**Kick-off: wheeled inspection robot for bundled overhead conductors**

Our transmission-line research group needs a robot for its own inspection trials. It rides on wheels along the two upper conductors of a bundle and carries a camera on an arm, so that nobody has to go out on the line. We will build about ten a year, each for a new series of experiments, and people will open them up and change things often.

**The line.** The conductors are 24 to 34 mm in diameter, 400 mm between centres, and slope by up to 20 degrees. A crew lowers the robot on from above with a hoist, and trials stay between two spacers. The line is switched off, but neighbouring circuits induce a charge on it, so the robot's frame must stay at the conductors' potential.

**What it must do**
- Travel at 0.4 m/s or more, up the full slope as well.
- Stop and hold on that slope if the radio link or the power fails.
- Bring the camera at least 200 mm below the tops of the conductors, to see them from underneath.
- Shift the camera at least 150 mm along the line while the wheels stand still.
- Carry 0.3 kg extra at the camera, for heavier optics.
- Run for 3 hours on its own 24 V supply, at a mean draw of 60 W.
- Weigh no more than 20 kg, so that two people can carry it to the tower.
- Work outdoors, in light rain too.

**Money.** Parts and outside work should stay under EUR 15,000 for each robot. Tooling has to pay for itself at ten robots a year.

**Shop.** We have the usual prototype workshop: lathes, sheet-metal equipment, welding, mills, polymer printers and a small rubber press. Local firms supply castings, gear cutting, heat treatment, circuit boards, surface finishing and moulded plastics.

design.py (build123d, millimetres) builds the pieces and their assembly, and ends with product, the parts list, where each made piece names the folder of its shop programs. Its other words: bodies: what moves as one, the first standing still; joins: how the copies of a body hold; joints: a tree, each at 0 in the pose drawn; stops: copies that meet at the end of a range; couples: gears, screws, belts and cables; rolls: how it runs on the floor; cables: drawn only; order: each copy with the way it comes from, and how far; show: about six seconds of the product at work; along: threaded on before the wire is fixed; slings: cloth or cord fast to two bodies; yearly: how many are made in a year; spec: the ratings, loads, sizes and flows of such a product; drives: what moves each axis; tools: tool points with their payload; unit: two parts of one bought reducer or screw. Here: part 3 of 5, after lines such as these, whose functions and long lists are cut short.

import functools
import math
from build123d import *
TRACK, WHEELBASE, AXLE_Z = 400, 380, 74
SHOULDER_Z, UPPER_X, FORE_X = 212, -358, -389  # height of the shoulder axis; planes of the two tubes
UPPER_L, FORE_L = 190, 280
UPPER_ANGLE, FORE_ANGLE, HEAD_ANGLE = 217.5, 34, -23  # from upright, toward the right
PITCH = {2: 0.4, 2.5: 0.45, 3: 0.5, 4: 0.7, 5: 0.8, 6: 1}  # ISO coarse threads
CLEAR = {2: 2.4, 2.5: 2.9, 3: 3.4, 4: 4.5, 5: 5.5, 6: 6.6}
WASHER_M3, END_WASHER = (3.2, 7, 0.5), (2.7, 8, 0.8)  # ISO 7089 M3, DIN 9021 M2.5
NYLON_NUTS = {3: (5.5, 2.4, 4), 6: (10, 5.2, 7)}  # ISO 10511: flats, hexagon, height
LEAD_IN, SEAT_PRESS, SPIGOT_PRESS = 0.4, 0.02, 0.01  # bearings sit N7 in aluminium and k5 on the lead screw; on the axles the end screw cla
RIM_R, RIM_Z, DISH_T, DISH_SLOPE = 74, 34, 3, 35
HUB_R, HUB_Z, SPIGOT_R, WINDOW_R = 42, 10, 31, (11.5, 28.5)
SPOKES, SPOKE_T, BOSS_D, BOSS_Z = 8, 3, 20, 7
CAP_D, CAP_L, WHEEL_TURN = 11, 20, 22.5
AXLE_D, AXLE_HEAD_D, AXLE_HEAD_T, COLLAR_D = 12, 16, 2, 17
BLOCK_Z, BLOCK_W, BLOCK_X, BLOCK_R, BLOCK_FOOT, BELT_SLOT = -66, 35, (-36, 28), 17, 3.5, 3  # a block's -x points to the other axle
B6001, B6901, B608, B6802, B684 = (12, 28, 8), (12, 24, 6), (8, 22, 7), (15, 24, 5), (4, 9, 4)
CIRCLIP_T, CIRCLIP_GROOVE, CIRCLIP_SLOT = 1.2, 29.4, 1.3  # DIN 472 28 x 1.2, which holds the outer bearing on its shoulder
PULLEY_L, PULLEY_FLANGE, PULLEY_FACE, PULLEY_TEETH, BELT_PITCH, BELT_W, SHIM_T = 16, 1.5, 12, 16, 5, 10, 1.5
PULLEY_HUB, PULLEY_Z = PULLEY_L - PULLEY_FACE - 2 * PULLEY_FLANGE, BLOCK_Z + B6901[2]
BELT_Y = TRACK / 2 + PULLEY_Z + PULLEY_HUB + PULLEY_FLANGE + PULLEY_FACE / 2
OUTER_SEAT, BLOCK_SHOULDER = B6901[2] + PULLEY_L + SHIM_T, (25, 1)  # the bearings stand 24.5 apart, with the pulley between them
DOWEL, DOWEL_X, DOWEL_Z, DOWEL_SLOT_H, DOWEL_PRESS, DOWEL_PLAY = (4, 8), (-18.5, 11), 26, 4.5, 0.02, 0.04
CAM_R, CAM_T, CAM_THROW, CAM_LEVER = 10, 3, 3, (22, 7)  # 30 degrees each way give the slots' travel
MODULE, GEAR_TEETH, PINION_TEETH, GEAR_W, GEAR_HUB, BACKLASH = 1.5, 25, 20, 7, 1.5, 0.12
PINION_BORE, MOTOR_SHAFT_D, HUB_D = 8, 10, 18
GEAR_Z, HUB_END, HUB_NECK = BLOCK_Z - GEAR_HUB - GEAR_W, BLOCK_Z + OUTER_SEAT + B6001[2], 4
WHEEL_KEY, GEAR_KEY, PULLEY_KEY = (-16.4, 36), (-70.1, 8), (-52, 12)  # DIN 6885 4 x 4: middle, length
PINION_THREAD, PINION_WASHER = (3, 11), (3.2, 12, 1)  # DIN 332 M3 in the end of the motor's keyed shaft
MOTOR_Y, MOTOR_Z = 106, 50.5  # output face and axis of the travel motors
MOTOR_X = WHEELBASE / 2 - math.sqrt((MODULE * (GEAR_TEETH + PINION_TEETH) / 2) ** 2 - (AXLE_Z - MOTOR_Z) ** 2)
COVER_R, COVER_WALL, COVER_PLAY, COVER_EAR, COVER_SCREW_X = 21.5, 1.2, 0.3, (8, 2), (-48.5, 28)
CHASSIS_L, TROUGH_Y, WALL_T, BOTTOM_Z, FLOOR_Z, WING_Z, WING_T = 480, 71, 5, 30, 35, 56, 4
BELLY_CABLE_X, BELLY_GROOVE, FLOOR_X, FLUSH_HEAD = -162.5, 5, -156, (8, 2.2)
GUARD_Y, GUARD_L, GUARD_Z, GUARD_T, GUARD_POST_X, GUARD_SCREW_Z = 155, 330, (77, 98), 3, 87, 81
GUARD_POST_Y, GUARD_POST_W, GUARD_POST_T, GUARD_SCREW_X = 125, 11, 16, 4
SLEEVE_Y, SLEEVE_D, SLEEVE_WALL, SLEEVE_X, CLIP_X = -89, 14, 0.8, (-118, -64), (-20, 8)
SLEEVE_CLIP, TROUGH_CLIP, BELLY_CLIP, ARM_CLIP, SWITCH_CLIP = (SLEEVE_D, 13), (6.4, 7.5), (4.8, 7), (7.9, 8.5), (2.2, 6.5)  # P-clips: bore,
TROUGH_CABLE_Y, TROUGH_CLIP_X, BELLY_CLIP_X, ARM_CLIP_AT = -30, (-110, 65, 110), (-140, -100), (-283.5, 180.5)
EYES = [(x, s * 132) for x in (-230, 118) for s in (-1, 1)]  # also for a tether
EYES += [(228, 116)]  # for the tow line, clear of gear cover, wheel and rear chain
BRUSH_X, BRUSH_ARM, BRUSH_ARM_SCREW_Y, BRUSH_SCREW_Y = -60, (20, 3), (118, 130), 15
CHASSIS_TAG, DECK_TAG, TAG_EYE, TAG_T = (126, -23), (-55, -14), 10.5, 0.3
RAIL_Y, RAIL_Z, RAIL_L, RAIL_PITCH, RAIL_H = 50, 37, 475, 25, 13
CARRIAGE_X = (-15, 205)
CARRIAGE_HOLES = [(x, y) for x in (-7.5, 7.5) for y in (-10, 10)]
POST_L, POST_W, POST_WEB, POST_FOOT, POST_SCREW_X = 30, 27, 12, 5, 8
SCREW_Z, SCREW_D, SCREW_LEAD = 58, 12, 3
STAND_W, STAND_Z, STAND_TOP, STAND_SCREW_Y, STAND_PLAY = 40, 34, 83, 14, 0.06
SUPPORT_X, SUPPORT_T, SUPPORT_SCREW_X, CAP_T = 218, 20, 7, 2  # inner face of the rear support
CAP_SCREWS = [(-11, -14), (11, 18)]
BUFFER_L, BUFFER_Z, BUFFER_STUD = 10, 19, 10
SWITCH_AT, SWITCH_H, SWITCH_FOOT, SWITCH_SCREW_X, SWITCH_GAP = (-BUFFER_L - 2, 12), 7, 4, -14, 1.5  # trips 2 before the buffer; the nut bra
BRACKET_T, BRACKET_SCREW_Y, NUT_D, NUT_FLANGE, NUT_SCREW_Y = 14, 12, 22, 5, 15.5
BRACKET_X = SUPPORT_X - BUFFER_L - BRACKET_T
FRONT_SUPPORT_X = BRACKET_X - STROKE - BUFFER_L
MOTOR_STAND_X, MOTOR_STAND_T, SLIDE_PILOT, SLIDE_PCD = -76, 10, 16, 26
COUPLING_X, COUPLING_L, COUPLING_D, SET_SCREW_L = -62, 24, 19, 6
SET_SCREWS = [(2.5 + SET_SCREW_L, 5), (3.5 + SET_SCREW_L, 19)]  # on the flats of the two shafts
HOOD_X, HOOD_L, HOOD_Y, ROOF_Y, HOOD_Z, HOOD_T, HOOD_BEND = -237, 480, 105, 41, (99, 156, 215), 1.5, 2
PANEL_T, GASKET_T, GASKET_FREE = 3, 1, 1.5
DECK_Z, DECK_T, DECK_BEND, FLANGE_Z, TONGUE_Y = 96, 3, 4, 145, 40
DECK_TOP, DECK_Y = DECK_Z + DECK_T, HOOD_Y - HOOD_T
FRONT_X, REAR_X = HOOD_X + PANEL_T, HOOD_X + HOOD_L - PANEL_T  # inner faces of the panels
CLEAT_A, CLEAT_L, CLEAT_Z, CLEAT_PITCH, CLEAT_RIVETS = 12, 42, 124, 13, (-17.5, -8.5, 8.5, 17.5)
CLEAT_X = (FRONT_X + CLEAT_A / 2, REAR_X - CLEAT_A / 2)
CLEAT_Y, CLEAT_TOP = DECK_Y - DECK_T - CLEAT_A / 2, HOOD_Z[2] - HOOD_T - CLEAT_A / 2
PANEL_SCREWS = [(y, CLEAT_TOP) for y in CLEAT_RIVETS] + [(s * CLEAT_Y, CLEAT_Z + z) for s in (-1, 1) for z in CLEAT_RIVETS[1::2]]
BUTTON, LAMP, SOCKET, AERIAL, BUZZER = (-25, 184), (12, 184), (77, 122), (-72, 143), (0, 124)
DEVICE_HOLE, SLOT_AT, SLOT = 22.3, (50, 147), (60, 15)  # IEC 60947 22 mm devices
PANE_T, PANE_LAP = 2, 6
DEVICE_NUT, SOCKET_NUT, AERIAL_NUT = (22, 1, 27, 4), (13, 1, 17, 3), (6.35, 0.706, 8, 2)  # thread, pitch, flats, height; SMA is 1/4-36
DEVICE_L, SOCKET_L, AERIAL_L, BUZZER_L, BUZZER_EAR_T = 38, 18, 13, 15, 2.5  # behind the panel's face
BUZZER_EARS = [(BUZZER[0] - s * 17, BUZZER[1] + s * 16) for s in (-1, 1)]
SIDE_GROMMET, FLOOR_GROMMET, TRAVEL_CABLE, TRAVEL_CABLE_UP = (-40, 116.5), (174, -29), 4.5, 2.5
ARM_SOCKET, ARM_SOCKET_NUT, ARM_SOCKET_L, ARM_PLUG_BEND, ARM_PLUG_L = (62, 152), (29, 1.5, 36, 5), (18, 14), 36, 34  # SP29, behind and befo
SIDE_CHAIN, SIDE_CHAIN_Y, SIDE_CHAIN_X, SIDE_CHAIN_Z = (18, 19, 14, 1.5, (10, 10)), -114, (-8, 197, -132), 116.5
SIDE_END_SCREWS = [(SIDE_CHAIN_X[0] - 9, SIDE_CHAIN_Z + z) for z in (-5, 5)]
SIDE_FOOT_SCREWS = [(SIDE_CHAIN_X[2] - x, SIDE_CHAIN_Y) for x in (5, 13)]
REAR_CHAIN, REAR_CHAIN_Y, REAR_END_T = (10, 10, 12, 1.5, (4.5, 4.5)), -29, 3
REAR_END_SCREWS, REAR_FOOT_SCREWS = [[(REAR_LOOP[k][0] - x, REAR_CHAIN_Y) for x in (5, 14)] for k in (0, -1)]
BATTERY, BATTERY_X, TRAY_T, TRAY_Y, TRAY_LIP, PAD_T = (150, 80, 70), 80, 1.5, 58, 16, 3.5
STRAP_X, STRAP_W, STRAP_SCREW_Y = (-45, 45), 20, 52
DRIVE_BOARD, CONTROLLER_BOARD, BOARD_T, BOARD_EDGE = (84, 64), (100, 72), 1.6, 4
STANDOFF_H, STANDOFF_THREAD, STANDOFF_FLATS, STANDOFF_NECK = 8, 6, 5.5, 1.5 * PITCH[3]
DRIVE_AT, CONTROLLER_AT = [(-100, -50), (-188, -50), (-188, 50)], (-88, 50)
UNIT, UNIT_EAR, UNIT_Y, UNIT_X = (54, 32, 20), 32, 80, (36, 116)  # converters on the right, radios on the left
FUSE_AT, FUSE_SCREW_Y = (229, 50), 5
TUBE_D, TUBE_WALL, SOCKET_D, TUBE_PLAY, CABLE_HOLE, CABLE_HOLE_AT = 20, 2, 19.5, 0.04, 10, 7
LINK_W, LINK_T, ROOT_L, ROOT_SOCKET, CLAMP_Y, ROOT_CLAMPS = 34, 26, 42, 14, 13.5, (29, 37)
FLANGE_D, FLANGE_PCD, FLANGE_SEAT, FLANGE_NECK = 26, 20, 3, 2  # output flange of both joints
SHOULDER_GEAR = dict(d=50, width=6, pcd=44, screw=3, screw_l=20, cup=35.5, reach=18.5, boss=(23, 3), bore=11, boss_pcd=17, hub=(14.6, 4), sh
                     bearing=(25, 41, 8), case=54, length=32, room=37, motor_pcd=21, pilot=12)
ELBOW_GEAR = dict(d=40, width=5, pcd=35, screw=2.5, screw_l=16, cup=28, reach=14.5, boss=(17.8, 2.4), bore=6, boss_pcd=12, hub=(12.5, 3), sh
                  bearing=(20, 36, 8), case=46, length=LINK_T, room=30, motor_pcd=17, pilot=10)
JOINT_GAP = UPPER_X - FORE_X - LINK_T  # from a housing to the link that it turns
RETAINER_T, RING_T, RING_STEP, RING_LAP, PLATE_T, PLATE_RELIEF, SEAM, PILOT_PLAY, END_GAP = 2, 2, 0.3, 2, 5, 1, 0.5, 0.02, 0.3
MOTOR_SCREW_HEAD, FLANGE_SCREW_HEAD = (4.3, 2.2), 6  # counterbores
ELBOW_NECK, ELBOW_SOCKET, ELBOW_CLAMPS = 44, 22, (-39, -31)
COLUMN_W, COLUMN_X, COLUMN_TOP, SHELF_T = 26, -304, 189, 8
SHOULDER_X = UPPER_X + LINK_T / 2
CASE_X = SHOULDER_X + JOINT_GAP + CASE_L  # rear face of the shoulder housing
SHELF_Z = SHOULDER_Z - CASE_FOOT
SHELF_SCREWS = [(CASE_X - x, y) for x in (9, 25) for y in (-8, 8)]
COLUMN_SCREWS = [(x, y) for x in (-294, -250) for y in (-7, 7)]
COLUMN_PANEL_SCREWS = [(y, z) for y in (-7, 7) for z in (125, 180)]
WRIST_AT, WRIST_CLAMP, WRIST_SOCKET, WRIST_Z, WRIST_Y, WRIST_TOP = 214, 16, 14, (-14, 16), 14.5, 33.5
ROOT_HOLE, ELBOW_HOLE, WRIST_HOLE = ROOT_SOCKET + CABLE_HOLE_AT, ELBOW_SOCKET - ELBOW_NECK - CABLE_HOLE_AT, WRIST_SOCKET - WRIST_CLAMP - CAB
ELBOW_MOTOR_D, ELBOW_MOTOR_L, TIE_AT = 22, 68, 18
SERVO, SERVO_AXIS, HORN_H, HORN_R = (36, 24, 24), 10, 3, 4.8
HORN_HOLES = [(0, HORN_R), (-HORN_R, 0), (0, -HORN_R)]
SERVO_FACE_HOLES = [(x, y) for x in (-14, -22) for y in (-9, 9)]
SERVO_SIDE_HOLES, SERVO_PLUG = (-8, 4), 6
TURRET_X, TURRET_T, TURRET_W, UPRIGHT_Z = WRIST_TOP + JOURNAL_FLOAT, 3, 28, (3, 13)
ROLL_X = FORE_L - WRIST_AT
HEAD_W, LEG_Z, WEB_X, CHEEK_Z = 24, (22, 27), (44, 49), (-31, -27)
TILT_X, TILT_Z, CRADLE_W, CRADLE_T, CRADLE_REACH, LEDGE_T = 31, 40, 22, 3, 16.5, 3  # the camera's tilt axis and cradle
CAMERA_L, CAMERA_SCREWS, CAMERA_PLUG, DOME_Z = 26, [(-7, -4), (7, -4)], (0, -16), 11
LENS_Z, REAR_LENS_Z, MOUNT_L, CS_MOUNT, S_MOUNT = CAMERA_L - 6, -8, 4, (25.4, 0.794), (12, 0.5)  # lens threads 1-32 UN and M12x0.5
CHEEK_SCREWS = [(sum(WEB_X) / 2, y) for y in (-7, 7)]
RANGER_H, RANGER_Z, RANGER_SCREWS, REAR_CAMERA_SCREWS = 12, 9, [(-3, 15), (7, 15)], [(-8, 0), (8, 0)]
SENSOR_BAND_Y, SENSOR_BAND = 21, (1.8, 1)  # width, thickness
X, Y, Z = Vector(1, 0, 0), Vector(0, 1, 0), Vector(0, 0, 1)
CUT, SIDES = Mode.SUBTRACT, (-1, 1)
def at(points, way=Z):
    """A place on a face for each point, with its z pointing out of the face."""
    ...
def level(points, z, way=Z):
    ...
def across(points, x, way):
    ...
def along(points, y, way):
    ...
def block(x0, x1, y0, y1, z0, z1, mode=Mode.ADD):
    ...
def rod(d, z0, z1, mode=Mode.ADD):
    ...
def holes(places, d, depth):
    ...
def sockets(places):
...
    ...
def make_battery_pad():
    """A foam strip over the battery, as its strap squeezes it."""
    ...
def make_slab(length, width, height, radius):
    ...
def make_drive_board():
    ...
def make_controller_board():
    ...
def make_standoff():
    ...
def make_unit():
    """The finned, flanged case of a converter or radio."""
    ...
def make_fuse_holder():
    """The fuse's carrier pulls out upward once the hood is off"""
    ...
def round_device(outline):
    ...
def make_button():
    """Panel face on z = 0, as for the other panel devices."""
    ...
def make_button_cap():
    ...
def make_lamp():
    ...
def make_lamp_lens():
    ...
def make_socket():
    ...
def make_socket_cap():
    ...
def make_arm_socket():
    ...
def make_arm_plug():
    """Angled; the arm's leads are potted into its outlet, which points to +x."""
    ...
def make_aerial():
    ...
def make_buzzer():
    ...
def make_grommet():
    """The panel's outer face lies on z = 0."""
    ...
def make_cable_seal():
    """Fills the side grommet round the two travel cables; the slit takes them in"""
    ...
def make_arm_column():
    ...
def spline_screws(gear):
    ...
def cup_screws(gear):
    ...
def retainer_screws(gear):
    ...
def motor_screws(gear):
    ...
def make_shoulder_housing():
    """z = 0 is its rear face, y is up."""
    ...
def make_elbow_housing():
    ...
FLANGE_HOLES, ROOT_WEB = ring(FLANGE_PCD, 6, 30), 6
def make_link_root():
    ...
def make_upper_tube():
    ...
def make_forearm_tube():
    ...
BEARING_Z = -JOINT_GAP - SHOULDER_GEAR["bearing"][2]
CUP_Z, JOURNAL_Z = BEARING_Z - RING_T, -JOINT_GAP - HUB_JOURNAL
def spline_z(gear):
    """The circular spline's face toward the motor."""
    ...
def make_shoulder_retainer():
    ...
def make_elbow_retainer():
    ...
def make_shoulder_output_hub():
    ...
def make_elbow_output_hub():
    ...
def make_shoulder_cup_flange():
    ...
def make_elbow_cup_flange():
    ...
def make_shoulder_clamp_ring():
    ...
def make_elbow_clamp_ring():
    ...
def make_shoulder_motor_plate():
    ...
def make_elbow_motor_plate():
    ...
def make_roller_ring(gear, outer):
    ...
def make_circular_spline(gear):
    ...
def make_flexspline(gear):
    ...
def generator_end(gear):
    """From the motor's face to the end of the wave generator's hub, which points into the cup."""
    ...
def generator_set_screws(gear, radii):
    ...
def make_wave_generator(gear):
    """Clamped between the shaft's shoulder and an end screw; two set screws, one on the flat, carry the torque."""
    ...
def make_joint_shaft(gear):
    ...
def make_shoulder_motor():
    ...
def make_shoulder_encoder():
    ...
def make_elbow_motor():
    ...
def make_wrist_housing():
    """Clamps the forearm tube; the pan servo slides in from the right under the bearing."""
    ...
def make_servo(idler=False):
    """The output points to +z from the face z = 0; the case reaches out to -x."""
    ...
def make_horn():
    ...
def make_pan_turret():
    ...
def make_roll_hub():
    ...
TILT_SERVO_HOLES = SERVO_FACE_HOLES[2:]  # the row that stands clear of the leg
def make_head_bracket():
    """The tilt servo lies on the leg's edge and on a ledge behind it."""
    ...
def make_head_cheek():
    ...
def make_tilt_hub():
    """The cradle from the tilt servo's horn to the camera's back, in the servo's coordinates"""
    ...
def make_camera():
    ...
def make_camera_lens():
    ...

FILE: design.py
def make_rear_camera():
    with BuildPart() as camera:
        rod(22, REAR_LENS_Z, 0)
        sockets(along([(0, REAR_LENS_Z / 2)], 8, Y))
        rod(S_MOUNT[0], REAR_LENS_Z, REAR_LENS_Z + MOUNT_L + 1, CUT)
        rod(7.5, -1, 0, CUT)
        holes(level(REAR_CAMERA_SCREWS, 0), 2, 5)
    return camera.part


def make_rear_camera_lens():
    return round_device([(0, -13), (8, -13), (8.5, -14), (10, -14), (10.5, -13), (10.5, REAR_LENS_Z), (S_MOUNT[0] / 2, REAR_LENS_Z), (S_MOUNT[0] / 2, REAR_LENS_Z + MOUNT_L), (0, REAR_LENS_Z + MOUNT_L)])


def make_range_sensor():
    with BuildPart() as sensor:
        block(0, RANGER_H, -7, 31, RANGER_Z, LEG_Z[1] - 1)
        fillet(sensor.edges().filter_by(Axis.Z), 2)
        block(2, RANGER_H - 1, -5, 29, RANGER_Z - 3, RANGER_Z)  # the sockets of the head's leads
        holes(level([(RANGER_H / 2, 26.5)], LEG_Z[1] - 1), 7, 2)
        holes(across(RANGER_SCREWS, RANGER_H, X), CLEAR[2.5], RANGER_H)
    return sensor.part


def make_sensor_band():
    """A rubber band round the range sensor and its sockets."""
    with BuildPart() as band:
        with BuildSketch(Plane.XZ.offset(-SENSOR_BAND_Y)):
            held = Polygon((0, RANGER_Z), (2, RANGER_Z - 3), (RANGER_H - 1, RANGER_Z - 3), (RANGER_H, RANGER_Z), (RANGER_H, LEG_Z[1] - 1), (0, LEG_Z[1] - 1), align=None)
            offset(amount=SENSOR_BAND[1])
            add(held, mode=CUT)
        extrude(amount=-SENSOR_BAND[0])
    return band.part


def make_cable_tie():
    """Round the elbow motor and the cable that lies on its +y side."""
    r = ELBOW_MOTOR_D / 2
    with BuildPart() as tie:
        with BuildSketch():
            for grown, mode in ((1, Mode.ADD), (0, CUT)):
                Circle(r + grown, mode=mode)
                with Locations((0, r)):
                    SlotCenterToCenter(3.4, 3.4 + 2 * grown, rotation=90, mode=mode)
        extrude(amount=1.8, both=True)
        block(-r - 4.5, -r - 0.5, -2.5, 2.5, -2.5, 2.5)
    return tie.part


# ---------------------------------------------------------------- standard parts
def make_inner_ring(bore, outside, width):
    with BuildPart() as inner:
        rod(bore + 0.32 * (outside - bore), 0, width)
        rod(bore, 0, width, CUT)
    return inner.part


def make_outer_ring(bore, outside, width):
    with BuildPart() as outer:
        rod(outside, 0, width)
        rod(bore + 0.32 * (outside - bore) + 0.1, 0, width, CUT)
        for z in (0, width - 0.3):
            rod(outside - 0.32 * (outside - bore), z, z + 0.3, CUT)
    return outer.part


HEADS = {"ISO4762": {2: (3.8, 2, 1.5), 2.5: (4.5, 2.5, 2), 3: (5.5, 3, 2.5), 4: (7, 4, 3)}, "ISO7380": {3: (5.7, 1.65, 2), 4: (7.6, 2.2, 2.5), 5: (9.5, 2.75, 3)}, "ISO10642": {3: (6.72, 0, 2), 4: (8.96, 0, 2.5)}}


@functools.cache
def make_screw(standard, size, length):
    d, high, key = HEADS[standard][size]
    r, tip = size / 2, 0.12 * size
    head = {"ISO4762": [(r, 0), (d / 2, 0), (d / 2, 0.9 * high), (0.45 * d, high)],
            "ISO7380": [(r, 0), (d / 2, 0), (d / 2, 0.15 * high), (0.42 * d, 0.6 * high), (0.24 * d, high)],
            "ISO10642": [(r, r - d / 2), (d / 2, 0)]}[standard]
    with BuildPart() as screw:
        revolve(turned([(0, -length), (r - tip, -length), (r, tip - length), *head, (0, high)]), Axis.Z)
        with BuildSketch(Plane.XY.offset(high)):
            RegularPolygon(key / 2, 6, major_radius=False)
        extrude(amount=-0.4 * size, mode=CUT)
    return screw.part


def make_set_screw(size, length):
    r, tip = size / 2, 0.12 * size
    with BuildPart() as screw:
        revolve(turned([(0, -length), (r - tip, -length), (r, tip - length), (r, 0), (0, 0)]), Axis.Z)
        with BuildSketch():
            RegularPolygon(size / 4, 6, major_radius=False)
        extrude(amount=-0.55 * size, mode=CUT)
    return screw.part


def make_dowel():
    with BuildPart() as pin:
        rod(DOWEL[0], 0, DOWEL[1])
        chamfer(pin.edges().filter_by(GeomType.CIRCLE), LEAD_IN)
    return pin.part


def make_lock_nut(size, pitch, flats, high):
    with BuildPart() as nut:
        with BuildSketch():
            RegularPolygon(flats / 2, 6, major_radius=False)
            Circle(size / 2, mode=CUT)
        extrude(amount=-high)
    return nut.part


def make_nylon_nut(size):
    flats, hexagon, high = NYLON_NUTS[size]
    with BuildPart() as nut:
        with BuildSketch():
            RegularPolygon(flats / 2, 6, major_radius=False)
        extrude(amount=hexagon)
        revolve(turned([(0, hexagon), (0.47 * flats, hexagon), (0.47 * flats, high - 0.6), (0.4 * flats, high), (0, high)]), Axis.Z)
        rod(size, 0, high, CUT)
    return nut.part


def make_circlip():
    outer, gap = CIRCLIP_GROOVE / 2, 5.4
    with BuildPart() as clip:
        with BuildSketch():
            Circle(outer)
            with Locations((0, -0.6)):
                Circle(outer - 2.3, mode=CUT)
            with Locations(*[(s * 4.7, -11) for s in SIDES]):
                Circle(2.1)
                Circle(1, mode=CUT)
            Rectangle(gap, 2 * outer, align=(Align.CENTER, Align.MAX), mode=CUT)
        extrude(amount=CIRCLIP_T)
    return clip.part


def make_cable_bush():
    """Split, so that it goes over the laid leads; two sprung fingers on x catch inside the tube."""
    r, bore, catch, length, finger = CABLE_HOLE / 2 - 0.1, 4.15, 9.3, 11, 1.5
    with BuildPart() as bush:
        revolve(turned([(bore, -length), (r, -length), (r, 0), (6.5, 0), (6.5, 1), (bore + 0.5, 1), (bore, 0.5)]), Axis.Z)
        for side in SIDES:
            extrude(turned([(side * x, z) for x, z in ((4.4, -catch), (4.4, -length), (4.7, -length), (5.4, -catch))][::side]), finger, both=True)
            block(-r - 1, r + 1, side * finger, side * (finger + 0.5), -length, -3, CUT)
        block(-0.2, 0.2, 0, 7, -length, 1, CUT)
    return bush.part


def make_washer(bore, outside, thickness):
    with BuildPart() as washer:
        rod(outside, 0, thickness)
        rod(bore, 0, thickness, CUT)
    return washer.part


# ---------------------------------------------------------------- where the copies stand
def frame(origin, x_way=X, z_way=Z):
    return Plane(origin, x_way, z_way).location


def leaning(angle):
    return Vector(math.sin(math.radians(angle)), 0, math.cos(math.radians(angle)))


def link(x, point, angle):
    return frame((x, point.Y, point.Z), (0, leaning(angle).X, leaning(angle).Z), -X)


def on(frames, places):
    return [base * place for base in frames for place in places]


def lift(z):
    return [Pos(0, 0, z)]


CORNERS = [(end, side) for end in (1, -1) for side in SIDES]
CORNER_NAMES = ["left rear wheel", "right rear wheel", "left front wheel", "right front wheel"]
WHEELS = [frame((e * WHEELBASE / 2, s * TRACK / 2, AXLE_Z), leaning(WHEEL_TURN), s * Y) for e, s in CORNERS]
DISHES = on(WHEELS, [Pos(), Rot(180, 0, 0)])
BLOCKS = [frame((e * WHEELBASE / 2, s * BLOCK_Y, AXLE_Z), -s * X, s * Y) for e, s in CORNERS]
MESH_TURN = math.degrees(math.atan2(WHEELBASE / 2 - MOTOR_X, AXLE_Z - MOTOR_Z))
PINION_TURN = MESH_TURN + (180 + MESH_TURN - WHEEL_TURN) % (360 / GEAR_TEETH) * GEAR_TEETH / PINION_TEETH + 180 / PINION_TEETH
MOTORS, MOTOR_SHAFTS = [[frame((MOTOR_X, s * MOTOR_Y, MOTOR_Z), way, s * Y) for s in SIDES] for way in (X, leaning(PINION_TURN))]
ENCODERS = [frame((MOTOR_X + GEARBOX_X[0] - CAN_L, s * (MOTOR_Y - MOTOR_DEPTH / 2), MOTOR_Z), Z, -X) for s in SIDES]
SLEEVE_Z = WING_Z + 1 + SLEEVE_D / 2
CONNECTORS = across([(-s * SLEEVE_Y, SLEEVE_Z) for s in SIDES], 0, X)
GUARDS = [frame((0, s * GUARD_Y, 0), -s * X, s * Y) for s in SIDES]
CARRIAGES = [Pos(x, s * RAIL_Y, RAIL_Z) for s in SIDES for x in CARRIAGE_X]
SUPPORTS = [Pos(SUPPORT_X, 0, SCREW_Z), Pos(FRONT_SUPPORT_X, 0, SCREW_Z) * Rot(0, 0, 180)]
SCREW_AXIS = frame((0, 0, SCREW_Z), Y, X)
PANEL = frame((REAR_X + PANEL_T, 0, 0), Y, X)
BOARD_Z = DECK_TOP + STANDOFF_H
SHOULDER = Vector(0, 0, SHOULDER_Z)
UPPER = link(UPPER_X, SHOULDER, UPPER_ANGLE)
ELBOW = UPPER * Pos(UPPER_L, 0)
FORE = link(FORE_X, ELBOW.position, FORE_ANGLE)
WRIST = FORE * Pos(WRIST_AT, 0)
HEAD = link(FORE_X, (FORE * Pos(FORE_L, 0)).position, HEAD_ANGLE)
SHOULDER_SEAT, ELBOW_SEAT = link(SHOULDER_X, SHOULDER, -90), ELBOW * Pos(0, 0, LINK_T / 2 + JOINT_GAP)
SHOULDER_CASE, ELBOW_CASE = [base * Pos(0, 0, spline_z(gear) - PLATE_T) for base, gear in ((SHOULDER_SEAT, SHOULDER_GEAR), (ELBOW_SEAT, ELBOW_GEAR))]  # the motors' faces
ARM_JOINTS = [("Shoulder", SHOULDER_GEAR, SHOULDER_SEAT, SHOULDER_CASE, UPPER * Pos(0, 0, -LINK_T / 2)), ("Elbow", ELBOW_GEAR, ELBOW_SEAT, ELBOW_CASE, FORE * Pos(0, 0, -LINK_T / 2))]
PAN = WRIST * frame((SERVO[2], 0, 0), Z, X)
ROLL = WRIST * Pos(ROLL_X, 0, UPRIGHT_Z[0])
TILT = HEAD * frame((TILT_X, HEAD_W / 2, TILT_Z), Z, -Y)
EYE = HEAD * Pos(TILT_X, 0, TILT_Z + CRADLE_REACH)  # the camera's back
ARM_PORT = frame((HOOD_X, *ARM_SOCKET), -Y, -X)

PLACES = {
    "Chassis": [Pos()], "Deck": [Pos()], "Hood": [Pos()], "Chain lip": [Pos()], "Arm column": [Pos()],
    "Wheel hub": WHEELS, "Tyre": WHEELS, "Wheel dish": DISHES, "Wheel cap": on(WHEELS, lift(BOSS_Z)),
    "Rear axle": WHEELS[:2], "Front axle": WHEELS[2:], "Axle gear": on(WHEELS[:2], lift(GEAR_Z)), "Pulley": on(WHEELS, lift(PULLEY_Z)),
    "Wheel key": on(WHEELS, lift(WHEEL_KEY[0])), "Gear key": on(WHEELS[:2], lift(GEAR_KEY[0])), "Pulley key": on(WHEELS, lift(PULLEY_KEY[0])),
    "Bearing block": BLOCKS[::3], "Mirrored bearing block": BLOCKS[1:3], "Block washer": level(BLOCK_HOLES, WING_Z + BLOCK_FOOT), "Block dowel": level(DOWEL_HOLES, WING_Z - WING_T + DOWEL[1], -Z),
    "Bearing circlip": on(BLOCKS, lift(OUTER_SEAT + B6001[2])), "Bearing shim": on(BLOCKS, lift(OUTER_SEAT - SHIM_T)),

    **dict.fromkeys(("Axle bearing inner ring", "Axle bearing outer ring"), BLOCKS), **dict.fromkeys(("Wheel bearing inner ring", "Wheel bearing outer ring"), on(BLOCKS, lift(OUTER_SEAT))),
    "Left gear cover": BLOCKS[:1], "Right gear cover": BLOCKS[1:2], "Travel motor encoder": ENCODERS,
    "Belt": [frame((0, s * BELT_Y, AXLE_Z), X, s * Y) for s in SIDES],
    "Belt cam": [frame((x, y, WING_Z + CAM_T * (s < 0)), X, s * Z) for s, (x, y) in zip(SIDES, CAM_HOLES)], "Belt cam washer": level(CAM_HOLES, WING_Z + CAM_T),
    "Eye bolt": [Pos(x, y, WING_Z) for x, y in EYES], "Eye bolt nut": level(EYES, WING_Z - WING_T, -Z),
    "Brush arm": [Pos(BRUSH_X, TRACK / 2, WING_Z)], **dict.fromkeys(("Bonding brush", "Bonding brush bristles"), [Pos(BRUSH_X, TRACK / 2, WING_Z)]),
    "Solder tag": [Pos(*CHASSIS_TAG, FLOOR_Z), Pos(*DECK_TAG, DECK_TOP)],
    "Travel motor": MOTORS, "Travel motor shaft": MOTOR_SHAFTS, "Pinion": on(MOTOR_SHAFTS, lift(PINION_Z)), "Pinion washer": on(MOTOR_SHAFTS, lift(PINION_Z + GEAR_W)),
    "Belt guard": GUARDS, "Guard post": [frame((e * GUARD_POST_X, s * GUARD_POST_Y, WING_Z), s * Y, s * X) for s in SIDES for e in SIDES],
    "Rail": [Pos(0, s * RAIL_Y, RAIL_Z) for s in SIDES], "Carriage": CARRIAGES, "Carriage post": on(CARRIAGES, lift(RAIL_H)),
    "Screw support": SUPPORTS, "Support cap": on([SCREW_AXIS], lift(SUPPORT_X + SUPPORT_T)), "Motor stand": [Pos(MOTOR_STAND_X, 0, SCREW_Z)],
    **dict.fromkeys(("Screw bearing inner ring", "Screw bearing outer ring"), on(SUPPORTS, across([(0, 0)], 0, X))),
    "Rubber buffer": on(SUPPORTS, across([(0, BUFFER_Z)], 0, -X)), "Limit switch": on(SUPPORTS, [Pos(*SWITCH_AT, STAND_FOOT)]),
    "Lead screw": [SCREW_AXIS], "Lead nut": on([SCREW_AXIS], lift(BRACKET_X)), "Nut bracket": [Pos(BRACKET_X, 0, SCREW_Z)], "Coupling": on([SCREW_AXIS], lift(COUPLING_X)),
    **dict.fromkeys(("Slide motor", "Slide motor shaft"), on([SCREW_AXIS], lift(MOTOR_STAND_X))),
    "Side drag chain": [Pos(0, SIDE_CHAIN_Y)], **dict.fromkeys(("Rear drag chain", "Rear chain end"), [Pos(0, REAR_CHAIN_Y)]),
    "Travel motor plug": CONNECTORS, "Travel cable socket": CONNECTORS, "Foil sleeve": CONNECTORS[:1], "Sleeve clip": [Pos(x, y, WING_Z) * Rot(0, 0, 180 * (y > 0)) for x, y in CLIP_HOLES],
    "Switch lead clip": [Pos(x, y, STAND_Z) * Rot(0, 0, 90) for x, y in SWITCH_CLIP_HOLES],
    "Trough cable clip": [Pos(x, y, FLOOR_Z) for x, y in TROUGH_CLIP_HOLES], "Belly cable clip": [Pos(x, y, WING_Z) for x, y in BELLY_CLIP_HOLES],
    "Arm cable clip": [frame((ARM_CLIP_AT[0], -COLUMN_W / 2, ARM_CLIP_AT[1]), Z, -Y)],
    **dict.fromkeys(("Rear panel", "Rear panel gasket"), on([PANEL], lift(-PANEL_T))), "Slot pane": [PANEL * Pos(*SLOT_AT, -PANEL_T - PANE_T)],
    **dict.fromkeys(("Front panel", "Panel gasket"), [frame((HOOD_X, 0, 0), Y, X)]),
    "Cleat": [place for x in CLEAT_X for place in (Pos(x, 0, CLEAT_TOP), *(frame((x, s * CLEAT_Y, CLEAT_Z), X, s * Y) for s in SIDES))],
    **dict.fromkeys(("Power button", "Power button cap"), [PANEL * Pos(*BUTTON)]), **dict.fromkeys(("Power lamp", "Power lamp lens"), [PANEL * Pos(*LAMP)]),
    **dict.fromkeys(("Charging socket", "Charging socket cap"), [PANEL * Pos(*SOCKET)]), "Aerial": [PANEL * Pos(*AERIAL)], "Buzzer": [PANEL * Pos(*BUZZER, -PANEL_T)],
    "Device nut": [PANEL * Pos(*p, -PANEL_T) for p in (BUTTON, LAMP)], "Socket nut": [PANEL * Pos(*SOCKET, -PANEL_T)], "Aerial nut": [PANEL * Pos(*AERIAL, -PANEL_T)],
    "Buzzer nut": on([PANEL], level(BUZZER_EARS, -PANEL_T - BUZZER_EAR_T, -Z)),
    "Set screw": on([SCREW_AXIS], at([(r, 0, COUPLING_X + z) for r, z in SET_SCREWS], X)),
    "Grommet": DECK_GROMMETS, "Cable seal": [frame((SIDE_GROMMET[0], 1.5 * DECK_T - DECK_Y, SIDE_GROMMET[1]), Z, -Y)],
    "Arm socket": [ARM_PORT], "Arm plug": [ARM_PORT], "Arm socket nut": on([ARM_PORT], lift(-PANEL_T)),
    "Battery tray": [Pos(BATTERY_X, 0, DECK_TOP)], "Battery": [Pos(BATTERY_X, 0, DECK_TOP + TRAY_T)],
    "Battery strap": [Pos(BATTERY_X + x, 0, DECK_TOP + TRAY_T) for x in STRAP_X], "Battery pad": [Pos(BATTERY_X + x, 0, DECK_TOP + TRAY_T) for x in STRAP_X],
    "Battery end pad": [frame((BATTERY_X + e * BATTERY[0] / 2, 0, DECK_TOP + 10), Y, e * X) for e in SIDES],
    "Standoff": [Pos(x, y, DECK_TOP) for x, y in STANDOFFS], "Drive board": [Pos(x, y, BOARD_Z) for x, y in DRIVE_AT], "Controller board": [Pos(*CONTROLLER_AT, BOARD_Z)],
    "Video transmitter": [Pos(UNIT_X[0], -UNIT_Y, DECK_TOP)], "Radio modem": [Pos(UNIT_X[1], -UNIT_Y, DECK_TOP)],
    "Converter 5 V": [Pos(UNIT_X[0], UNIT_Y, DECK_TOP)], "Converter 12 V": [Pos(UNIT_X[1], UNIT_Y, DECK_TOP)], "Fuse holder": [Pos(*FUSE_AT, DECK_TOP)],
    "Shoulder housing": on([SHOULDER_SEAT], lift(SHOULDER_X - CASE_X)), "Shoulder motor encoder": [SHOULDER_CASE], "Elbow housing": [ELBOW],
    "Link root": [UPPER, FORE], "Upper tube": [UPPER * frame((ROOT_SOCKET, 0, 0), Y, X)], "Forearm tube": [FORE * frame((ROOT_SOCKET, 0, 0), Y, X)],
    "Cable tie": on([ELBOW_CASE], lift(-TIE_AT)),
    "Cable bush": [base * frame((x, s * LINK_W / 2, 0), X, s * Y) for base, x, s in ((UPPER, ROOT_HOLE, 1), (ELBOW, ELBOW_HOLE, -1), (FORE, ROOT_HOLE, -1), (WRIST, WRIST_HOLE, -1))],
    "Wrist housing": [WRIST], "Pan servo": [PAN], "Pan servo horn": [PAN], "Pan turret": [WRIST], "Roll servo": [ROLL], "Roll servo horn": on([HEAD], lift(UPRIGHT_Z[0])),
    **dict.fromkeys(("Head bearing inner ring", "Head bearing outer ring"), [WRIST * frame((WRIST_TOP - B6802[2], 0, 0), Z, X), WRIST * Pos(ROLL_X, 0, UPRIGHT_Z[1] - B6802[2])]),
    **dict.fromkeys(("Cheek bearing inner ring", "Cheek bearing outer ring"), on([HEAD], lift(CHEEK_Z[0]))),
    **dict.fromkeys(("Tilt servo", "Tilt servo horn", "Tilt hub"), [TILT]), "Camera band": on([EYE], lift(DOME_Z)),
    "Roll hub": [HEAD], "Head bracket": [HEAD], "Head cheek": [HEAD], **dict.fromkeys(("Range sensor", "Sensor band"), [HEAD * Pos(WEB_X[1], 0)]),
    **dict.fromkeys(("Camera", "Camera lens"), [EYE]), **dict.fromkeys(("Rear camera", "Rear camera lens"), on([HEAD], lift(CHEEK_Z[0]))),
}

CAP, BUTTON_HEAD, FLAT_HEAD = "ISO4762", "ISO7380", "ISO10642"
UNDER_WING = WING_Z - WING_T
SCREWS = {
    "Dish screw": (CAP, 3, 8, on(DISHES, level(DISH_SCREWS, HUB_Z + DISH_T))),
    "Wheel screw": (BUTTON_HEAD, 5, 30, on(WHEELS, lift(BOSS_Z + CAP_L))),
    "Block screw": (CAP, 3, 8, level(BLOCK_HOLES, WING_Z + BLOCK_FOOT + WASHER_M3[2])),
    "Belt cam screw": (CAP, 3, 8, level(CAM_HOLES, WING_Z + CAM_T + WASHER_M3[2])),
    "Gear cover screw": (BUTTON_HEAD, 3, 6, level(COVER_HOLES, WING_Z + COVER_EAR[1])),
    "Brush screw": (BUTTON_HEAD, 3, 8, level(BRUSH_ARM_HOLES + BRUSH_HOLES, WING_Z + BRUSH_ARM[1])),
    "Tag screw": (BUTTON_HEAD, 3, 5, on(PLACES["Solder tag"], lift(TAG_T))),
    "Travel motor screw": (FLAT_HEAD, 4, 10, level(MOTOR_HOLES, BOTTOM_Z, -Z)),
    "Pinion screw": (BUTTON_HEAD, PINION_THREAD[0], 10, on(MOTOR_SHAFTS, lift(PINION_Z + GEAR_W + PINION_WASHER[2]))),
    "Guard post screw": (CAP, 3, 10, level(GUARD_POST_HOLES, UNDER_WING, -Z)),
    "Guard screw": (BUTTON_HEAD, 3, 8, on(GUARDS, level(GUARD_SCREWS, GUARD_T))),
    "Rail screw": (CAP, 3, 10, level(RAIL_SCREWS, RAIL_Z + 3.5)),
    "Carriage screw": (CAP, 3, 8, on(CARRIAGES, level(CARRIAGE_HOLES, RAIL_H + POST_FOOT))),
    "Support screw": (BUTTON_HEAD, 4, 8, level(SUPPORT_HOLES, BOTTOM_Z + FLUSH_HEAD[1], -Z)),
    "Motor stand screw": (BUTTON_HEAD, 4, 8, level(MOTOR_STAND_HOLES, BOTTOM_Z + FLUSH_HEAD[1], -Z)),
    "Support cap screw": (BUTTON_HEAD, 4, 8, on([SCREW_AXIS], level(CAP_SCREWS, SUPPORT_X + SUPPORT_T + CAP_T))),
    "Switch screw": (BUTTON_HEAD, 3, 8, level(SWITCH_HOLES, STAND_Z + SWITCH_FOOT)),
    "Slide motor screw": (CAP, 3, 16, on([SCREW_AXIS], level(SLIDE_MOTOR_SCREWS, MOTOR_STAND_X + MOTOR_STAND_T))),
    "Nut screw": (BUTTON_HEAD, 4, 12, across([(s * NUT_SCREW_Y, SCREW_Z) for s in SIDES], BRACKET_X - NUT_FLANGE, -X)),
    "Deck screw": (BUTTON_HEAD, 4, 10, level(POST_SCREWS + BRACKET_SCREWS, DECK_TOP)),
    "Clip screw": (BUTTON_HEAD, 3, 6, on(PLACES["Sleeve clip"] + PLACES["Trough cable clip"] + PLACES["Belly cable clip"], lift(2))),
    "Switch clip screw": (BUTTON_HEAD, 3, 6, on(PLACES["Switch lead clip"], lift(2))),
    "Arm clip screw": (BUTTON_HEAD, 3, 6, on(PLACES["Arm cable clip"], lift(2))),
    "Side chain end screw": (FLAT_HEAD, 3, 8, along(SIDE_END_SCREWS, SIDE_CHAIN_Y + SIDE_CHAIN[2] / 2 - SIDE_CHAIN[3], -Y)),
    "Side chain foot screw": (FLAT_HEAD, 3, 6, level(SIDE_FOOT_SCREWS, WING_Z + 3)),
    "Rear chain end screw": (BUTTON_HEAD, 3, 6, level(REAR_END_SCREWS, DECK_TOP)),
    "Rear chain foot screw": (FLAT_HEAD, 3, 16, level(REAR_FOOT_SCREWS, REAR_FOOT_Z)),
    "Strap screw": (BUTTON_HEAD, 3, 6, level(STRAP_SCREWS, DECK_TOP + 2 * TRAY_T)),
    "Unit screw": (BUTTON_HEAD, 3, 5, level(UNIT_SCREWS, DECK_TOP + 2)),
    "Board screw": (BUTTON_HEAD, 3, 6, level(STANDOFFS, BOARD_Z + BOARD_T)),
    "Fuse screw": (BUTTON_HEAD, 3, 10, level(FUSE_SCREWS, DECK_Z, -Z)),
    "Buzzer screw": (BUTTON_HEAD, 3, 10, on([PANEL], level(BUZZER_EARS, 0))),
    "Panel screw": (FLAT_HEAD, 3, 10, across(PANEL_SCREWS, HOOD_X, -X) + on([PANEL], level(PANEL_SCREWS, 0))),
    "Cleat screw": (FLAT_HEAD, 3, 10, DECK_SUNK),
    "Hood screw": (BUTTON_HEAD, 3, 10, level(ROOF_SCREWS, HOOD_Z[2]) + [p for s in SIDES for p in along(SIDE_SCREWS, s * HOOD_Y, s * Y)]),
    "Column screw": (BUTTON_HEAD, 4, 10, level(COLUMN_SCREWS, DECK_Z, -Z) + across(COLUMN_PANEL_SCREWS, FRONT_X, X)),
    "Shelf screw": (CAP, 4, 14, level(SHELF_SCREWS, SHELF_Z - SHELF_T, -Z)),
    "Upper clamp screw": (CAP, 3, 25, on([UPPER], level([(x, CLAMP_Y) for x in (*ROOT_CLAMPS, *(UPPER_L + x for x in ELBOW_CLAMPS))], -LINK_T / 2, -Z))),
    "Forearm clamp screw": (CAP, 3, 25, on([FORE], level([(x, CLAMP_Y) for x in ROOT_CLAMPS], -LINK_T / 2, -Z))),
    "Wrist clamp screw": (CAP, 3, 25, on([WRIST], level([(-WRIST_CLAMP / 2, CLAMP_Y)], WRIST_Z[1]))),
    "Pan servo screw": (CAP, 2, 6, on([WRIST], along([(SERVO[2] / 2, z) for z in SERVO_SIDE_HOLES], -WRIST_Y, -Y))),
    "Turret screw": (CAP, 2.5, 14, on([PAN], level(HORN_HOLES, TURRET_X + TURRET_T - SERVO[2]))),
    "Roll servo screw": (CAP, 2, 14, on([ROLL], level(SERVO_FACE_HOLES, UPRIGHT_Z[1] - UPRIGHT_Z[0]))),
    "Roll hub screw": (CAP, 2.5, 25, on([HEAD], level(HORN_HOLES, LEG_Z[1]))),
    "Tilt servo screw": (CAP, 2, 6, on([TILT], level(TILT_SERVO_HOLES, LEDGE_T))),
    "Tilt hub screw": (CAP, 2.5, 8, on([TILT], level(HORN_HOLES, HORN_H + CRADLE_T))),
    "Range sensor screw": (CAP, 2.5, 16, on([HEAD], across(RANGER_SCREWS, WEB_X[1] + RANGER_H, X))),
    "Cheek screw": (CAP, 2.5, 10, on([HEAD], level(CHEEK_SCREWS, CHEEK_Z[0], -Z))),
    "Camera screw": (CAP, 3, 8, on([EYE], level(CAMERA_SCREWS, -CRADLE_T, -Z))),
    "Rear camera screw": (CAP, 2, 8, on([HEAD], level(REAR_CAMERA_SCREWS, CHEEK_Z[1]))),
}
for joint, gear, fixed, motor, turning in ARM_JOINTS:
    inside, grip = CUP_Z - gear["boss"][1], gear["shaft"] / 2 + gear["set_screw"][1]
    PLACES.update({f"{joint} {name}": places for name, places in {
        **dict.fromkeys(("motor", "motor shaft", "motor plate", "wave generator"), [motor]), "circular spline": [fixed], "flexspline": [turning], "output hub": [turning], "cup flange": [turning],
        "bearing outer ring": on([fixed], lift(BEARING_Z)), "bearing inner ring": on([turning], lift(BEARING_Z)), "retainer": on([fixed], lift(-JOINT_GAP)),
        "clamp ring": on([turning], lift(inside - RING_T)), "end washer": on([motor], lift(generator_end(gear))),
        "set screw": on([motor], generator_set_screws(gear, (grip - 0.5, grip)))}.items()})
    SCREWS.update({
        f"{joint} reducer screw": (CAP, gear["screw"], gear["screw_l"], on([motor], level(spline_screws(gear), 0, -Z))),
        f"{joint} motor screw": (CAP, 2, 5, on([motor], level(motor_screws(gear), PLATE_T - PLATE_RELIEF - MOTOR_SCREW_HEAD[1]))),
        f"{joint} end screw": (CAP, 2.5, 6, on([motor], lift(generator_end(gear) + END_WASHER[2]))),
        f"{joint} retainer screw": (CAP, 2, 6, on([fixed], level(retainer_screws(gear), RETAINER_T - JOINT_GAP))),
        f"{joint} cup screw": (CAP, 3, 16, on([turning], level(cup_screws(gear), inside - RING_T, -Z))),
        f"{joint} flange screw": (CAP, 3, 10, on([turning], level(FLANGE_HOLES, FLANGE_SEAT + ROOT_WEB)))})
PLACES.update({name: row[3] for name, row in SCREWS.items()})


def placed(name, piece):
    return [place * piece for place in PLACES[name]]


def screws(name):
    return placed(name, make_screw(*SCREWS[name][:3]))


if __name__ == "__main__":
    assembly = Compound(children=[
        *placed("Chassis", make_chassis()),  # Chassis
        *placed("Bearing block", make_bearing_block()),  # Bearing block
        *placed("Mirrored bearing block", make_mirrored_bearing_block()),  # Mirrored bearing block
        *placed("Rear axle", make_rear_axle()),  # Rear axle
        *placed("Front axle", make_front_axle()),  # Front axle
        *placed("Wheel hub", make_wheel_hub()),  # Wheel hub
        *placed("Wheel dish", make_wheel_dish()),  # Wheel dish
        *placed("Tyre", make_tyre()),  # Tyre
        *placed("Wheel cap", make_wheel_cap()),  # Wheel cap
        *placed("Axle gear", make_axle_gear()),  # Axle gear
        *placed("Pinion", make_pinion()),  # Pinion
        *placed("Belt guard", make_belt_guard()),  # Belt guard
        *placed("Guard post", make_guard_post()),  # Guard post
        *placed("Carriage post", make_carriage_post()),  # Carriage post
        *placed("Screw support", make_screw_support()),  # Screw support
        *placed("Support cap", make_support_cap()),  # Support cap
        *placed("Motor stand", make_motor_stand()),  # Motor stand
        *placed("Nut bracket", make_nut_bracket()),  # Nut bracket
        *placed("Deck", make_deck()),  # Deck
        *placed("Hood", make_hood()),  # Hood
        *placed("Chain lip", make_chain_lip()),  # Chain lip
        *placed("Rear panel", make_rear_panel()),  # Rear panel
        *placed("Front panel", make_front_panel()),  # Front panel
        *placed("Slot pane", make_slot_pane()),  # Slot pane
        *placed("Cleat", make_cleat()),  # Cleat
        *placed("Battery tray", make_battery_tray()),  # Battery tray
        *placed("Battery strap", make_battery_strap()),  # Battery strap
        *placed("Drive board", make_drive_board()),  # Drive board
        *placed("Controller board", make_controller_board()),  # Controller board
        *placed("Arm column", make_arm_column()),  # Arm column
        *placed("Shoulder housing", make_shoulder_housing()),  # Shoulder housing
        *placed("Link root", make_link_root()),  # Link root
        *placed("Upper tube", make_upper_tube()),  # Upper tube
        *placed("Elbow housing", make_elbow_housing()),  # Elbow housing
        *placed("Forearm tube", make_forearm_tube()),  # Forearm tube
        *placed("Wrist housing", make_wrist_housing()),  # Wrist housing
        *placed("Pan turret", make_pan_turret()),  # Pan turret
        *placed("Tilt hub", make_tilt_hub()),  # Tilt hub
        *placed("Head bracket", make_head_bracket()),  # Head bracket
        *placed("Head cheek", make_head_cheek()),  # Head cheek
        *placed("Roll hub", make_roll_hub()),  # Roll hub
        *placed("Belt cam", make_belt_cam()),  # Belt cam
        *placed("Left gear cover", make_left_gear_cover()),  # Left gear cover
        *placed("Right gear cover", make_right_gear_cover()),  # Right gear cover
        *placed("Brush arm", make_brush_arm()),  # Brush arm
        *placed("Shoulder retainer", make_shoulder_retainer()),  # Shoulder retainer
        *placed("Shoulder output hub", make_shoulder_output_hub()),  # Shoulder output hub
        *placed("Shoulder cup flange", make_shoulder_cup_flange()),  # Shoulder cup flange
        *placed("Shoulder clamp ring", make_shoulder_clamp_ring()),  # Shoulder clamp ring
        *placed("Shoulder motor plate", make_shoulder_motor_plate()),  # Shoulder motor plate
        *placed("Elbow retainer", make_elbow_retainer()),  # Elbow retainer
        *placed("Elbow output hub", make_elbow_output_hub()),  # Elbow output hub
        *placed("Elbow cup flange", make_elbow_cup_flange()),  # Elbow cup flange
        *placed("Elbow clamp ring", make_elbow_clamp_ring()),  # Elbow clamp ring
        *placed("Elbow motor plate", make_elbow_motor_plate()),  # Elbow motor plate
        *placed("Pulley", make_pulley()),  # Pulley
        *placed("Belt", make_belt()),  # Belt
        *placed("Travel motor", make_travel_motor()),  # Travel motor
        *placed("Travel motor shaft", make_travel_motor_shaft()),  # Travel motor shaft
        *placed("Rail", make_rail()),  # Rail
        *placed("Carriage", make_carriage()),  # Carriage
        *placed("Lead screw", make_lead_screw()),  # Lead screw
        *placed("Lead nut", make_lead_nut()),  # Lead nut
        *placed("Coupling", make_coupling()),  # Coupling
        *placed("Slide motor", make_slide_motor()),  # Slide motor
        *placed("Limit switch", make_limit_switch()),  # Limit switch
        *placed("Standoff", make_standoff()),  # Standoff
        *placed("Fuse holder", make_fuse_holder()),  # Fuse holder
        *placed("Aerial", make_aerial()),  # Aerial
        *placed("Buzzer", make_buzzer()),  # Buzzer
        *placed("Grommet", make_grommet()),  # Grommet
        *placed("Shoulder motor", make_shoulder_motor()),  # Shoulder motor
        *placed("Elbow motor", make_elbow_motor()),  # Elbow motor
        *placed("Camera", make_camera()),  # Camera
        *placed("Camera lens", make_camera_lens()),  # Camera lens
        *placed("Rear camera", make_rear_camera()),  # Rear camera
        *placed("Rear camera lens", make_rear_camera_lens()),  # Rear camera lens
        *placed("Range sensor", make_range_sensor()),  # Range sensor
        *placed("Cable tie", make_cable_tie()),  # Cable tie
        *placed("Wheel key", make_key(WHEEL_KEY[1])),  # Wheel key
        *placed("Gear key", make_key(GEAR_KEY[1])),  # Gear key
        *placed("Pulley key", make_key(PULLEY_KEY[1])),  # Pulley key
        *placed("Bearing circlip", make_circlip()),  # Bearing circlip
        *placed("Bearing shim", make_washer(AXLE_D, HUB_D, SHIM_T)),  # Bearing shim
        *placed("Cable bush", make_cable_bush()),  # Cable bush
        *placed("Block washer", make_washer(*WASHER_M3)),  # Block washer
        *placed("Belt cam washer", make_washer(*WASHER_M3)),  # Belt cam washer
        *placed("Buzzer nut", make_nylon_nut(3)),  # Buzzer nut
        *placed("Pinion washer", make_washer(*PINION_WASHER)),  # Pinion washer
        *placed("Slide motor shaft", make_motor_shaft(6, 24)),  # Slide motor shaft
        *placed("Rubber buffer", make_buffer()),  # Rubber buffer
        *placed("Side drag chain", make_side_chain()),  # Side drag chain
        *placed("Rear drag chain", make_rear_chain()),  # Rear drag chain
        *placed("Rear chain end", make_rear_chain_end()),  # Rear chain end
        *placed("Foil sleeve", make_sleeve()),  # Foil sleeve
        *placed("Travel motor plug", make_motor_plug()),  # Travel motor plug
        *placed("Travel cable socket", make_cable_socket()),  # Travel cable socket

        *placed("Switch lead clip", make_clip(*SWITCH_CLIP)),  # Switch lead clip
        *placed("Sleeve clip", make_clip(*SLEEVE_CLIP)),  # Sleeve clip
        *placed("Trough cable clip", make_clip(*TROUGH_CLIP)),  # Trough cable clip
        *placed("Belly cable clip", make_clip(*BELLY_CLIP)),  # Belly cable clip
        *placed("Arm cable clip", make_clip(*ARM_CLIP)),  # Arm cable clip
        *placed("Power button", make_button()),  # Power button
        *placed("Power button cap", make_button_cap()),  # Power button cap
        *placed("Power lamp", make_lamp()),  # Power lamp
        *placed("Power lamp lens", make_lamp_lens()),  # Power lamp lens
        *placed("Charging socket", make_socket()),  # Charging socket
        *placed("Charging socket cap", make_socket_cap()),  # Charging socket cap
        *placed("Device nut", make_lock_nut(*DEVICE_NUT)),  # Device nut
        *placed("Socket nut", make_lock_nut(*SOCKET_NUT)),  # Socket nut
        *placed("Aerial nut", make_lock_nut(*AERIAL_NUT)),  # Aerial nut
        *placed("Set screw", make_set_screw(3, SET_SCREW_L)),  # Set screw
        *placed("Battery", make_slab(*BATTERY, 8)),  # Battery
        *placed("Battery pad", make_battery_pad()),  # Battery pad
        *placed("Battery end pad", make_slab(60, 10, PAD_T, 1)),  # Battery end pad
        *placed("Video transmitter", make_unit()),  # Video transmitter
        *placed("Radio modem", make_unit()),  # Radio modem
        *placed("Converter 5 V", make_unit()),  # Converter 5 V
        *placed("Converter 12 V", make_unit()),  # Converter 12 V
        *placed("Shoulder motor encoder", make_shoulder_encoder()),  # Shoulder motor encoder
        *placed("Pan servo", make_servo()),  # Pan servo
        *placed("Roll servo", make_servo(idler=True)),  # Roll servo
        *placed("Tilt servo", make_servo()),  # Tilt servo
        *placed("Roll servo horn", make_horn()),  # Roll servo horn
        *placed("Pan servo horn", make_horn()),  # Pan servo horn
        *placed("Tilt servo horn", make_horn()),  # Tilt servo horn
        *placed("Shoulder motor shaft", make_joint_shaft(SHOULDER_GEAR)),  # Shoulder motor shaft
        *placed("Shoulder circular spline", make_circular_spline(SHOULDER_GEAR)),  # Shoulder circular spline
        *placed("Shoulder flexspline", make_flexspline(SHOULDER_GEAR)),  # Shoulder flexspline
        *placed("Shoulder wave generator", make_wave_generator(SHOULDER_GEAR)),  # Shoulder wave generator
        *placed("Elbow motor shaft", make_joint_shaft(ELBOW_GEAR)),  # Elbow motor shaft
        *placed("Elbow circular spline", make_circular_spline(ELBOW_GEAR)),  # Elbow circular spline
        *placed("Elbow flexspline", make_flexspline(ELBOW_GEAR)),  # Elbow flexspline
        *placed("Elbow wave generator", make_wave_generator(ELBOW_GEAR)),  # Elbow wave generator
        *placed("Shoulder bearing inner ring", make_roller_ring(SHOULDER_GEAR, outer=False)),  # Shoulder bearing inner ring
        *placed("Shoulder bearing outer ring", make_roller_ring(SHOULDER_GEAR, outer=True)),  # Shoulder bearing outer ring
        *placed("Shoulder set screw", make_set_screw(*SHOULDER_GEAR["set_screw"])),  # Shoulder set screw
        *placed("Shoulder end washer", make_washer(*END_WASHER)),  # Shoulder end washer
        *placed("Elbow bearing inner ring", make_roller_ring(ELBOW_GEAR, outer=False)),  # Elbow bearing inner ring
        *placed("Elbow bearing outer ring", make_roller_ring(ELBOW_GEAR, outer=True)),  # Elbow bearing outer ring
        *placed("Elbow set screw", make_set_screw(*ELBOW_GEAR["set_screw"])),  # Elbow set screw
        *placed("Elbow end washer", make_washer(*END_WASHER)),  # Elbow end washer
        *placed("Travel motor encoder", make_travel_encoder()),  # Travel motor encoder
        *placed("Block dowel", make_dowel()),  # Block dowel
        *placed("Eye bolt", make_eye_bolt()),  # Eye bolt
        *placed("Eye bolt nut", make_nylon_nut(6)),  # Eye bolt nut
        *placed("Bonding brush", make_brush()),  # Bonding brush
        *placed("Bonding brush bristles", make_bristles()),  # Bonding brush bristles
        *placed("Solder tag", make_solder_tag()),  # Solder tag
        *placed("Cable seal", make_cable_seal()),  # Cable seal
        *placed("Panel gasket", make_panel_gasket()),  # Panel gasket
        *placed("Rear panel gasket", make_rear_panel_gasket()),  # Rear panel gasket
        *placed("Arm socket", make_arm_socket()),  # Arm socket
        *placed("Arm socket nut", make_lock_nut(*ARM_SOCKET_NUT)),  # Arm socket nut
        *placed("Arm plug", make_arm_plug()),  # Arm plug
        *placed("Camera band", make_washer(34, 37, 3)),  # Camera band
        *placed("Sensor band", make_sensor_band()),  # Sensor band
        *placed("Wheel bearing inner ring", make_inner_ring(*B6001)),  # Wheel bearing inner ring
        *placed("Wheel bearing outer ring", make_outer_ring(*B6001)),  # Wheel bearing outer ring
        *placed("Axle bearing inner ring", make_inner_ring(*B6901)),  # Axle bearing inner ring
        *placed("Axle bearing outer ring", make_outer_ring(*B6901)),  # Axle bearing outer ring
        *placed("Screw bearing inner ring", make_inner_ring(*B608)),  # Screw bearing inner ring
        *placed("Screw bearing outer ring", make_outer_ring(*B608)),  # Screw bearing outer ring
        *placed("Head bearing inner ring", make_inner_ring(*B6802)),  # Head bearing inner ring
        *placed("Head bearing outer ring", make_outer_ring(*B6802)),  # Head bearing outer ring
        *placed("Cheek bearing inner ring", make_inner_ring(*B684)),  # Cheek bearing inner ring
        *placed("Cheek bearing outer ring", make_outer_ring(*B684)),  # Cheek bearing outer ring
        *screws("Dish screw"),  # Dish screw
        *screws("Wheel screw"),  # Wheel screw
        *screws("Block screw"),  # Block screw
        *screws("Travel motor screw"),  # Travel motor screw
        *screws("Pinion screw"),  # Pinion screw
        *screws("Guard post screw"),  # Guard post screw
        *screws("Guard screw"),  # Guard screw
        *screws("Rail screw"),  # Rail screw
        *screws("Carriage screw"),  # Carriage screw
        *screws("Support screw"),  # Support screw
        *screws("Motor stand screw"),  # Motor stand screw
        *screws("Support cap screw"),  # Support cap screw
        *screws("Switch screw"),  # Switch screw
        *screws("Slide motor screw"),  # Slide motor screw
        *screws("Nut screw"),  # Nut screw
        *screws("Deck screw"),  # Deck screw
        *screws("Clip screw"),  # Clip screw
        *screws("Arm clip screw"),  # Arm clip screw
        *screws("Switch clip screw"),  # Switch clip screw
        *screws("Side chain end screw"),  # Side chain end screw
        *screws("Side chain foot screw"),  # Side chain foot screw
        *screws("Rear chain end screw"),  # Rear chain end screw
        *screws("Rear chain foot screw"),  # Rear chain foot screw
        *screws("Strap screw"),  # Strap screw
        *screws("Unit screw"),  # Unit screw
        *screws("Board screw"),  # Board screw
        *screws("Fuse screw"),  # Fuse screw
        *screws("Buzzer screw"),  # Buzzer screw
        *screws("Panel screw"),  # Panel screw
        *screws("Cleat screw"),  # Cleat screw
        *screws("Hood screw"),  # Hood screw
        *screws("Column screw"),  # Column screw
        *screws("Shelf screw"),  # Shelf screw
        *screws("Shoulder reducer screw"),  # Shoulder reducer screw
        *screws("Elbow reducer screw"),  # Elbow reducer screw
        *screws("Shoulder motor screw"),  # Shoulder motor screw
        *screws("Elbow motor screw"),  # Elbow motor screw
        *screws("Shoulder flange screw"),  # Shoulder flange screw
        *screws("Elbow flange screw"),  # Elbow flange screw
        *screws("Upper clamp screw"),  # Upper clamp screw
        *screws("Forearm clamp screw"),  # Forearm clamp screw
        *screws("Pan servo screw"),  # Pan servo screw
        *screws("Turret screw"),  # Turret screw
        *screws("Tilt servo screw"),  # Tilt servo screw
        *screws("Tilt hub screw"),  # Tilt hub screw
        *screws("Range sensor screw"),  # Range sensor screw
        *screws("Cheek screw"),  # Cheek screw
        *screws("Camera screw"),  # Camera screw
        *screws("Rear camera screw"),  # Rear camera screw
        *screws("Belt cam screw"),  # Belt cam screw
        *screws("Gear cover screw"),  # Gear cover screw
        *screws("Brush screw"),  # Brush screw
        *screws("Tag screw"),  # Tag screw
        *screws("Wrist clamp screw"),  # Wrist clamp screw
        *screws("Roll servo screw"),  # Roll servo screw
        *screws("Roll hub screw"),  # Roll hub screw
        *screws("Shoulder end screw"),  # Shoulder end screw
        *screws("Shoulder retainer screw"),  # Shoulder retainer screw
        *screws("Shoulder cup screw"),  # Shoulder cup screw
        *screws("Elbow end screw"),  # Elbow end screw
        *screws("Elbow retainer screw"),  # Elbow retainer screw
        *screws("Elbow cup screw"),  # Elbow cup screw
    ])


# ---------------------------------------------------------------- product
def copies(*names):
    return [f"{name}-{k + 1}" for name in names for k in range(len(PLACES[name]))]


def some(name, *numbers):
    return [f"{name}-{k}" for k in numbers]


def share(name, part, parts):
    """The copies of a piece that belong to one of several equal groups."""
    size = len(PLACES[name]) // parts
    return copies(name)[part * size:(part + 1) * size]


def xyz(v):
    return [round(c, 3) for c in v]


def way(base, v):
    return xyz((base * Pos(v)).position - base.position)


def made(name, material, finish):
    return {name: {"folder": name.lower().replace(" ", "_"), "material": material, "finish": finish}}


def bought(what, material, finish, grams, threads=(), **more):
    return {"bought": what, "material": material, "finish": finish, "grams": grams, **({"threads": list(threads)} if threads else {}), **more}


def thread(places, size, depth, male=False):
    return [{"male": male, "d": size, "pitch": PITCH[size], "from": xyz(p.position), "to": xyz((p * Pos(0, 0, -depth)).position)} for p in places]


def fine_thread(nut, top, bottom, male=True):
    return [{"male": male, "d": nut[0], "pitch": nut[1], "from": [0, 0, top], "to": [0, 0, bottom]}]
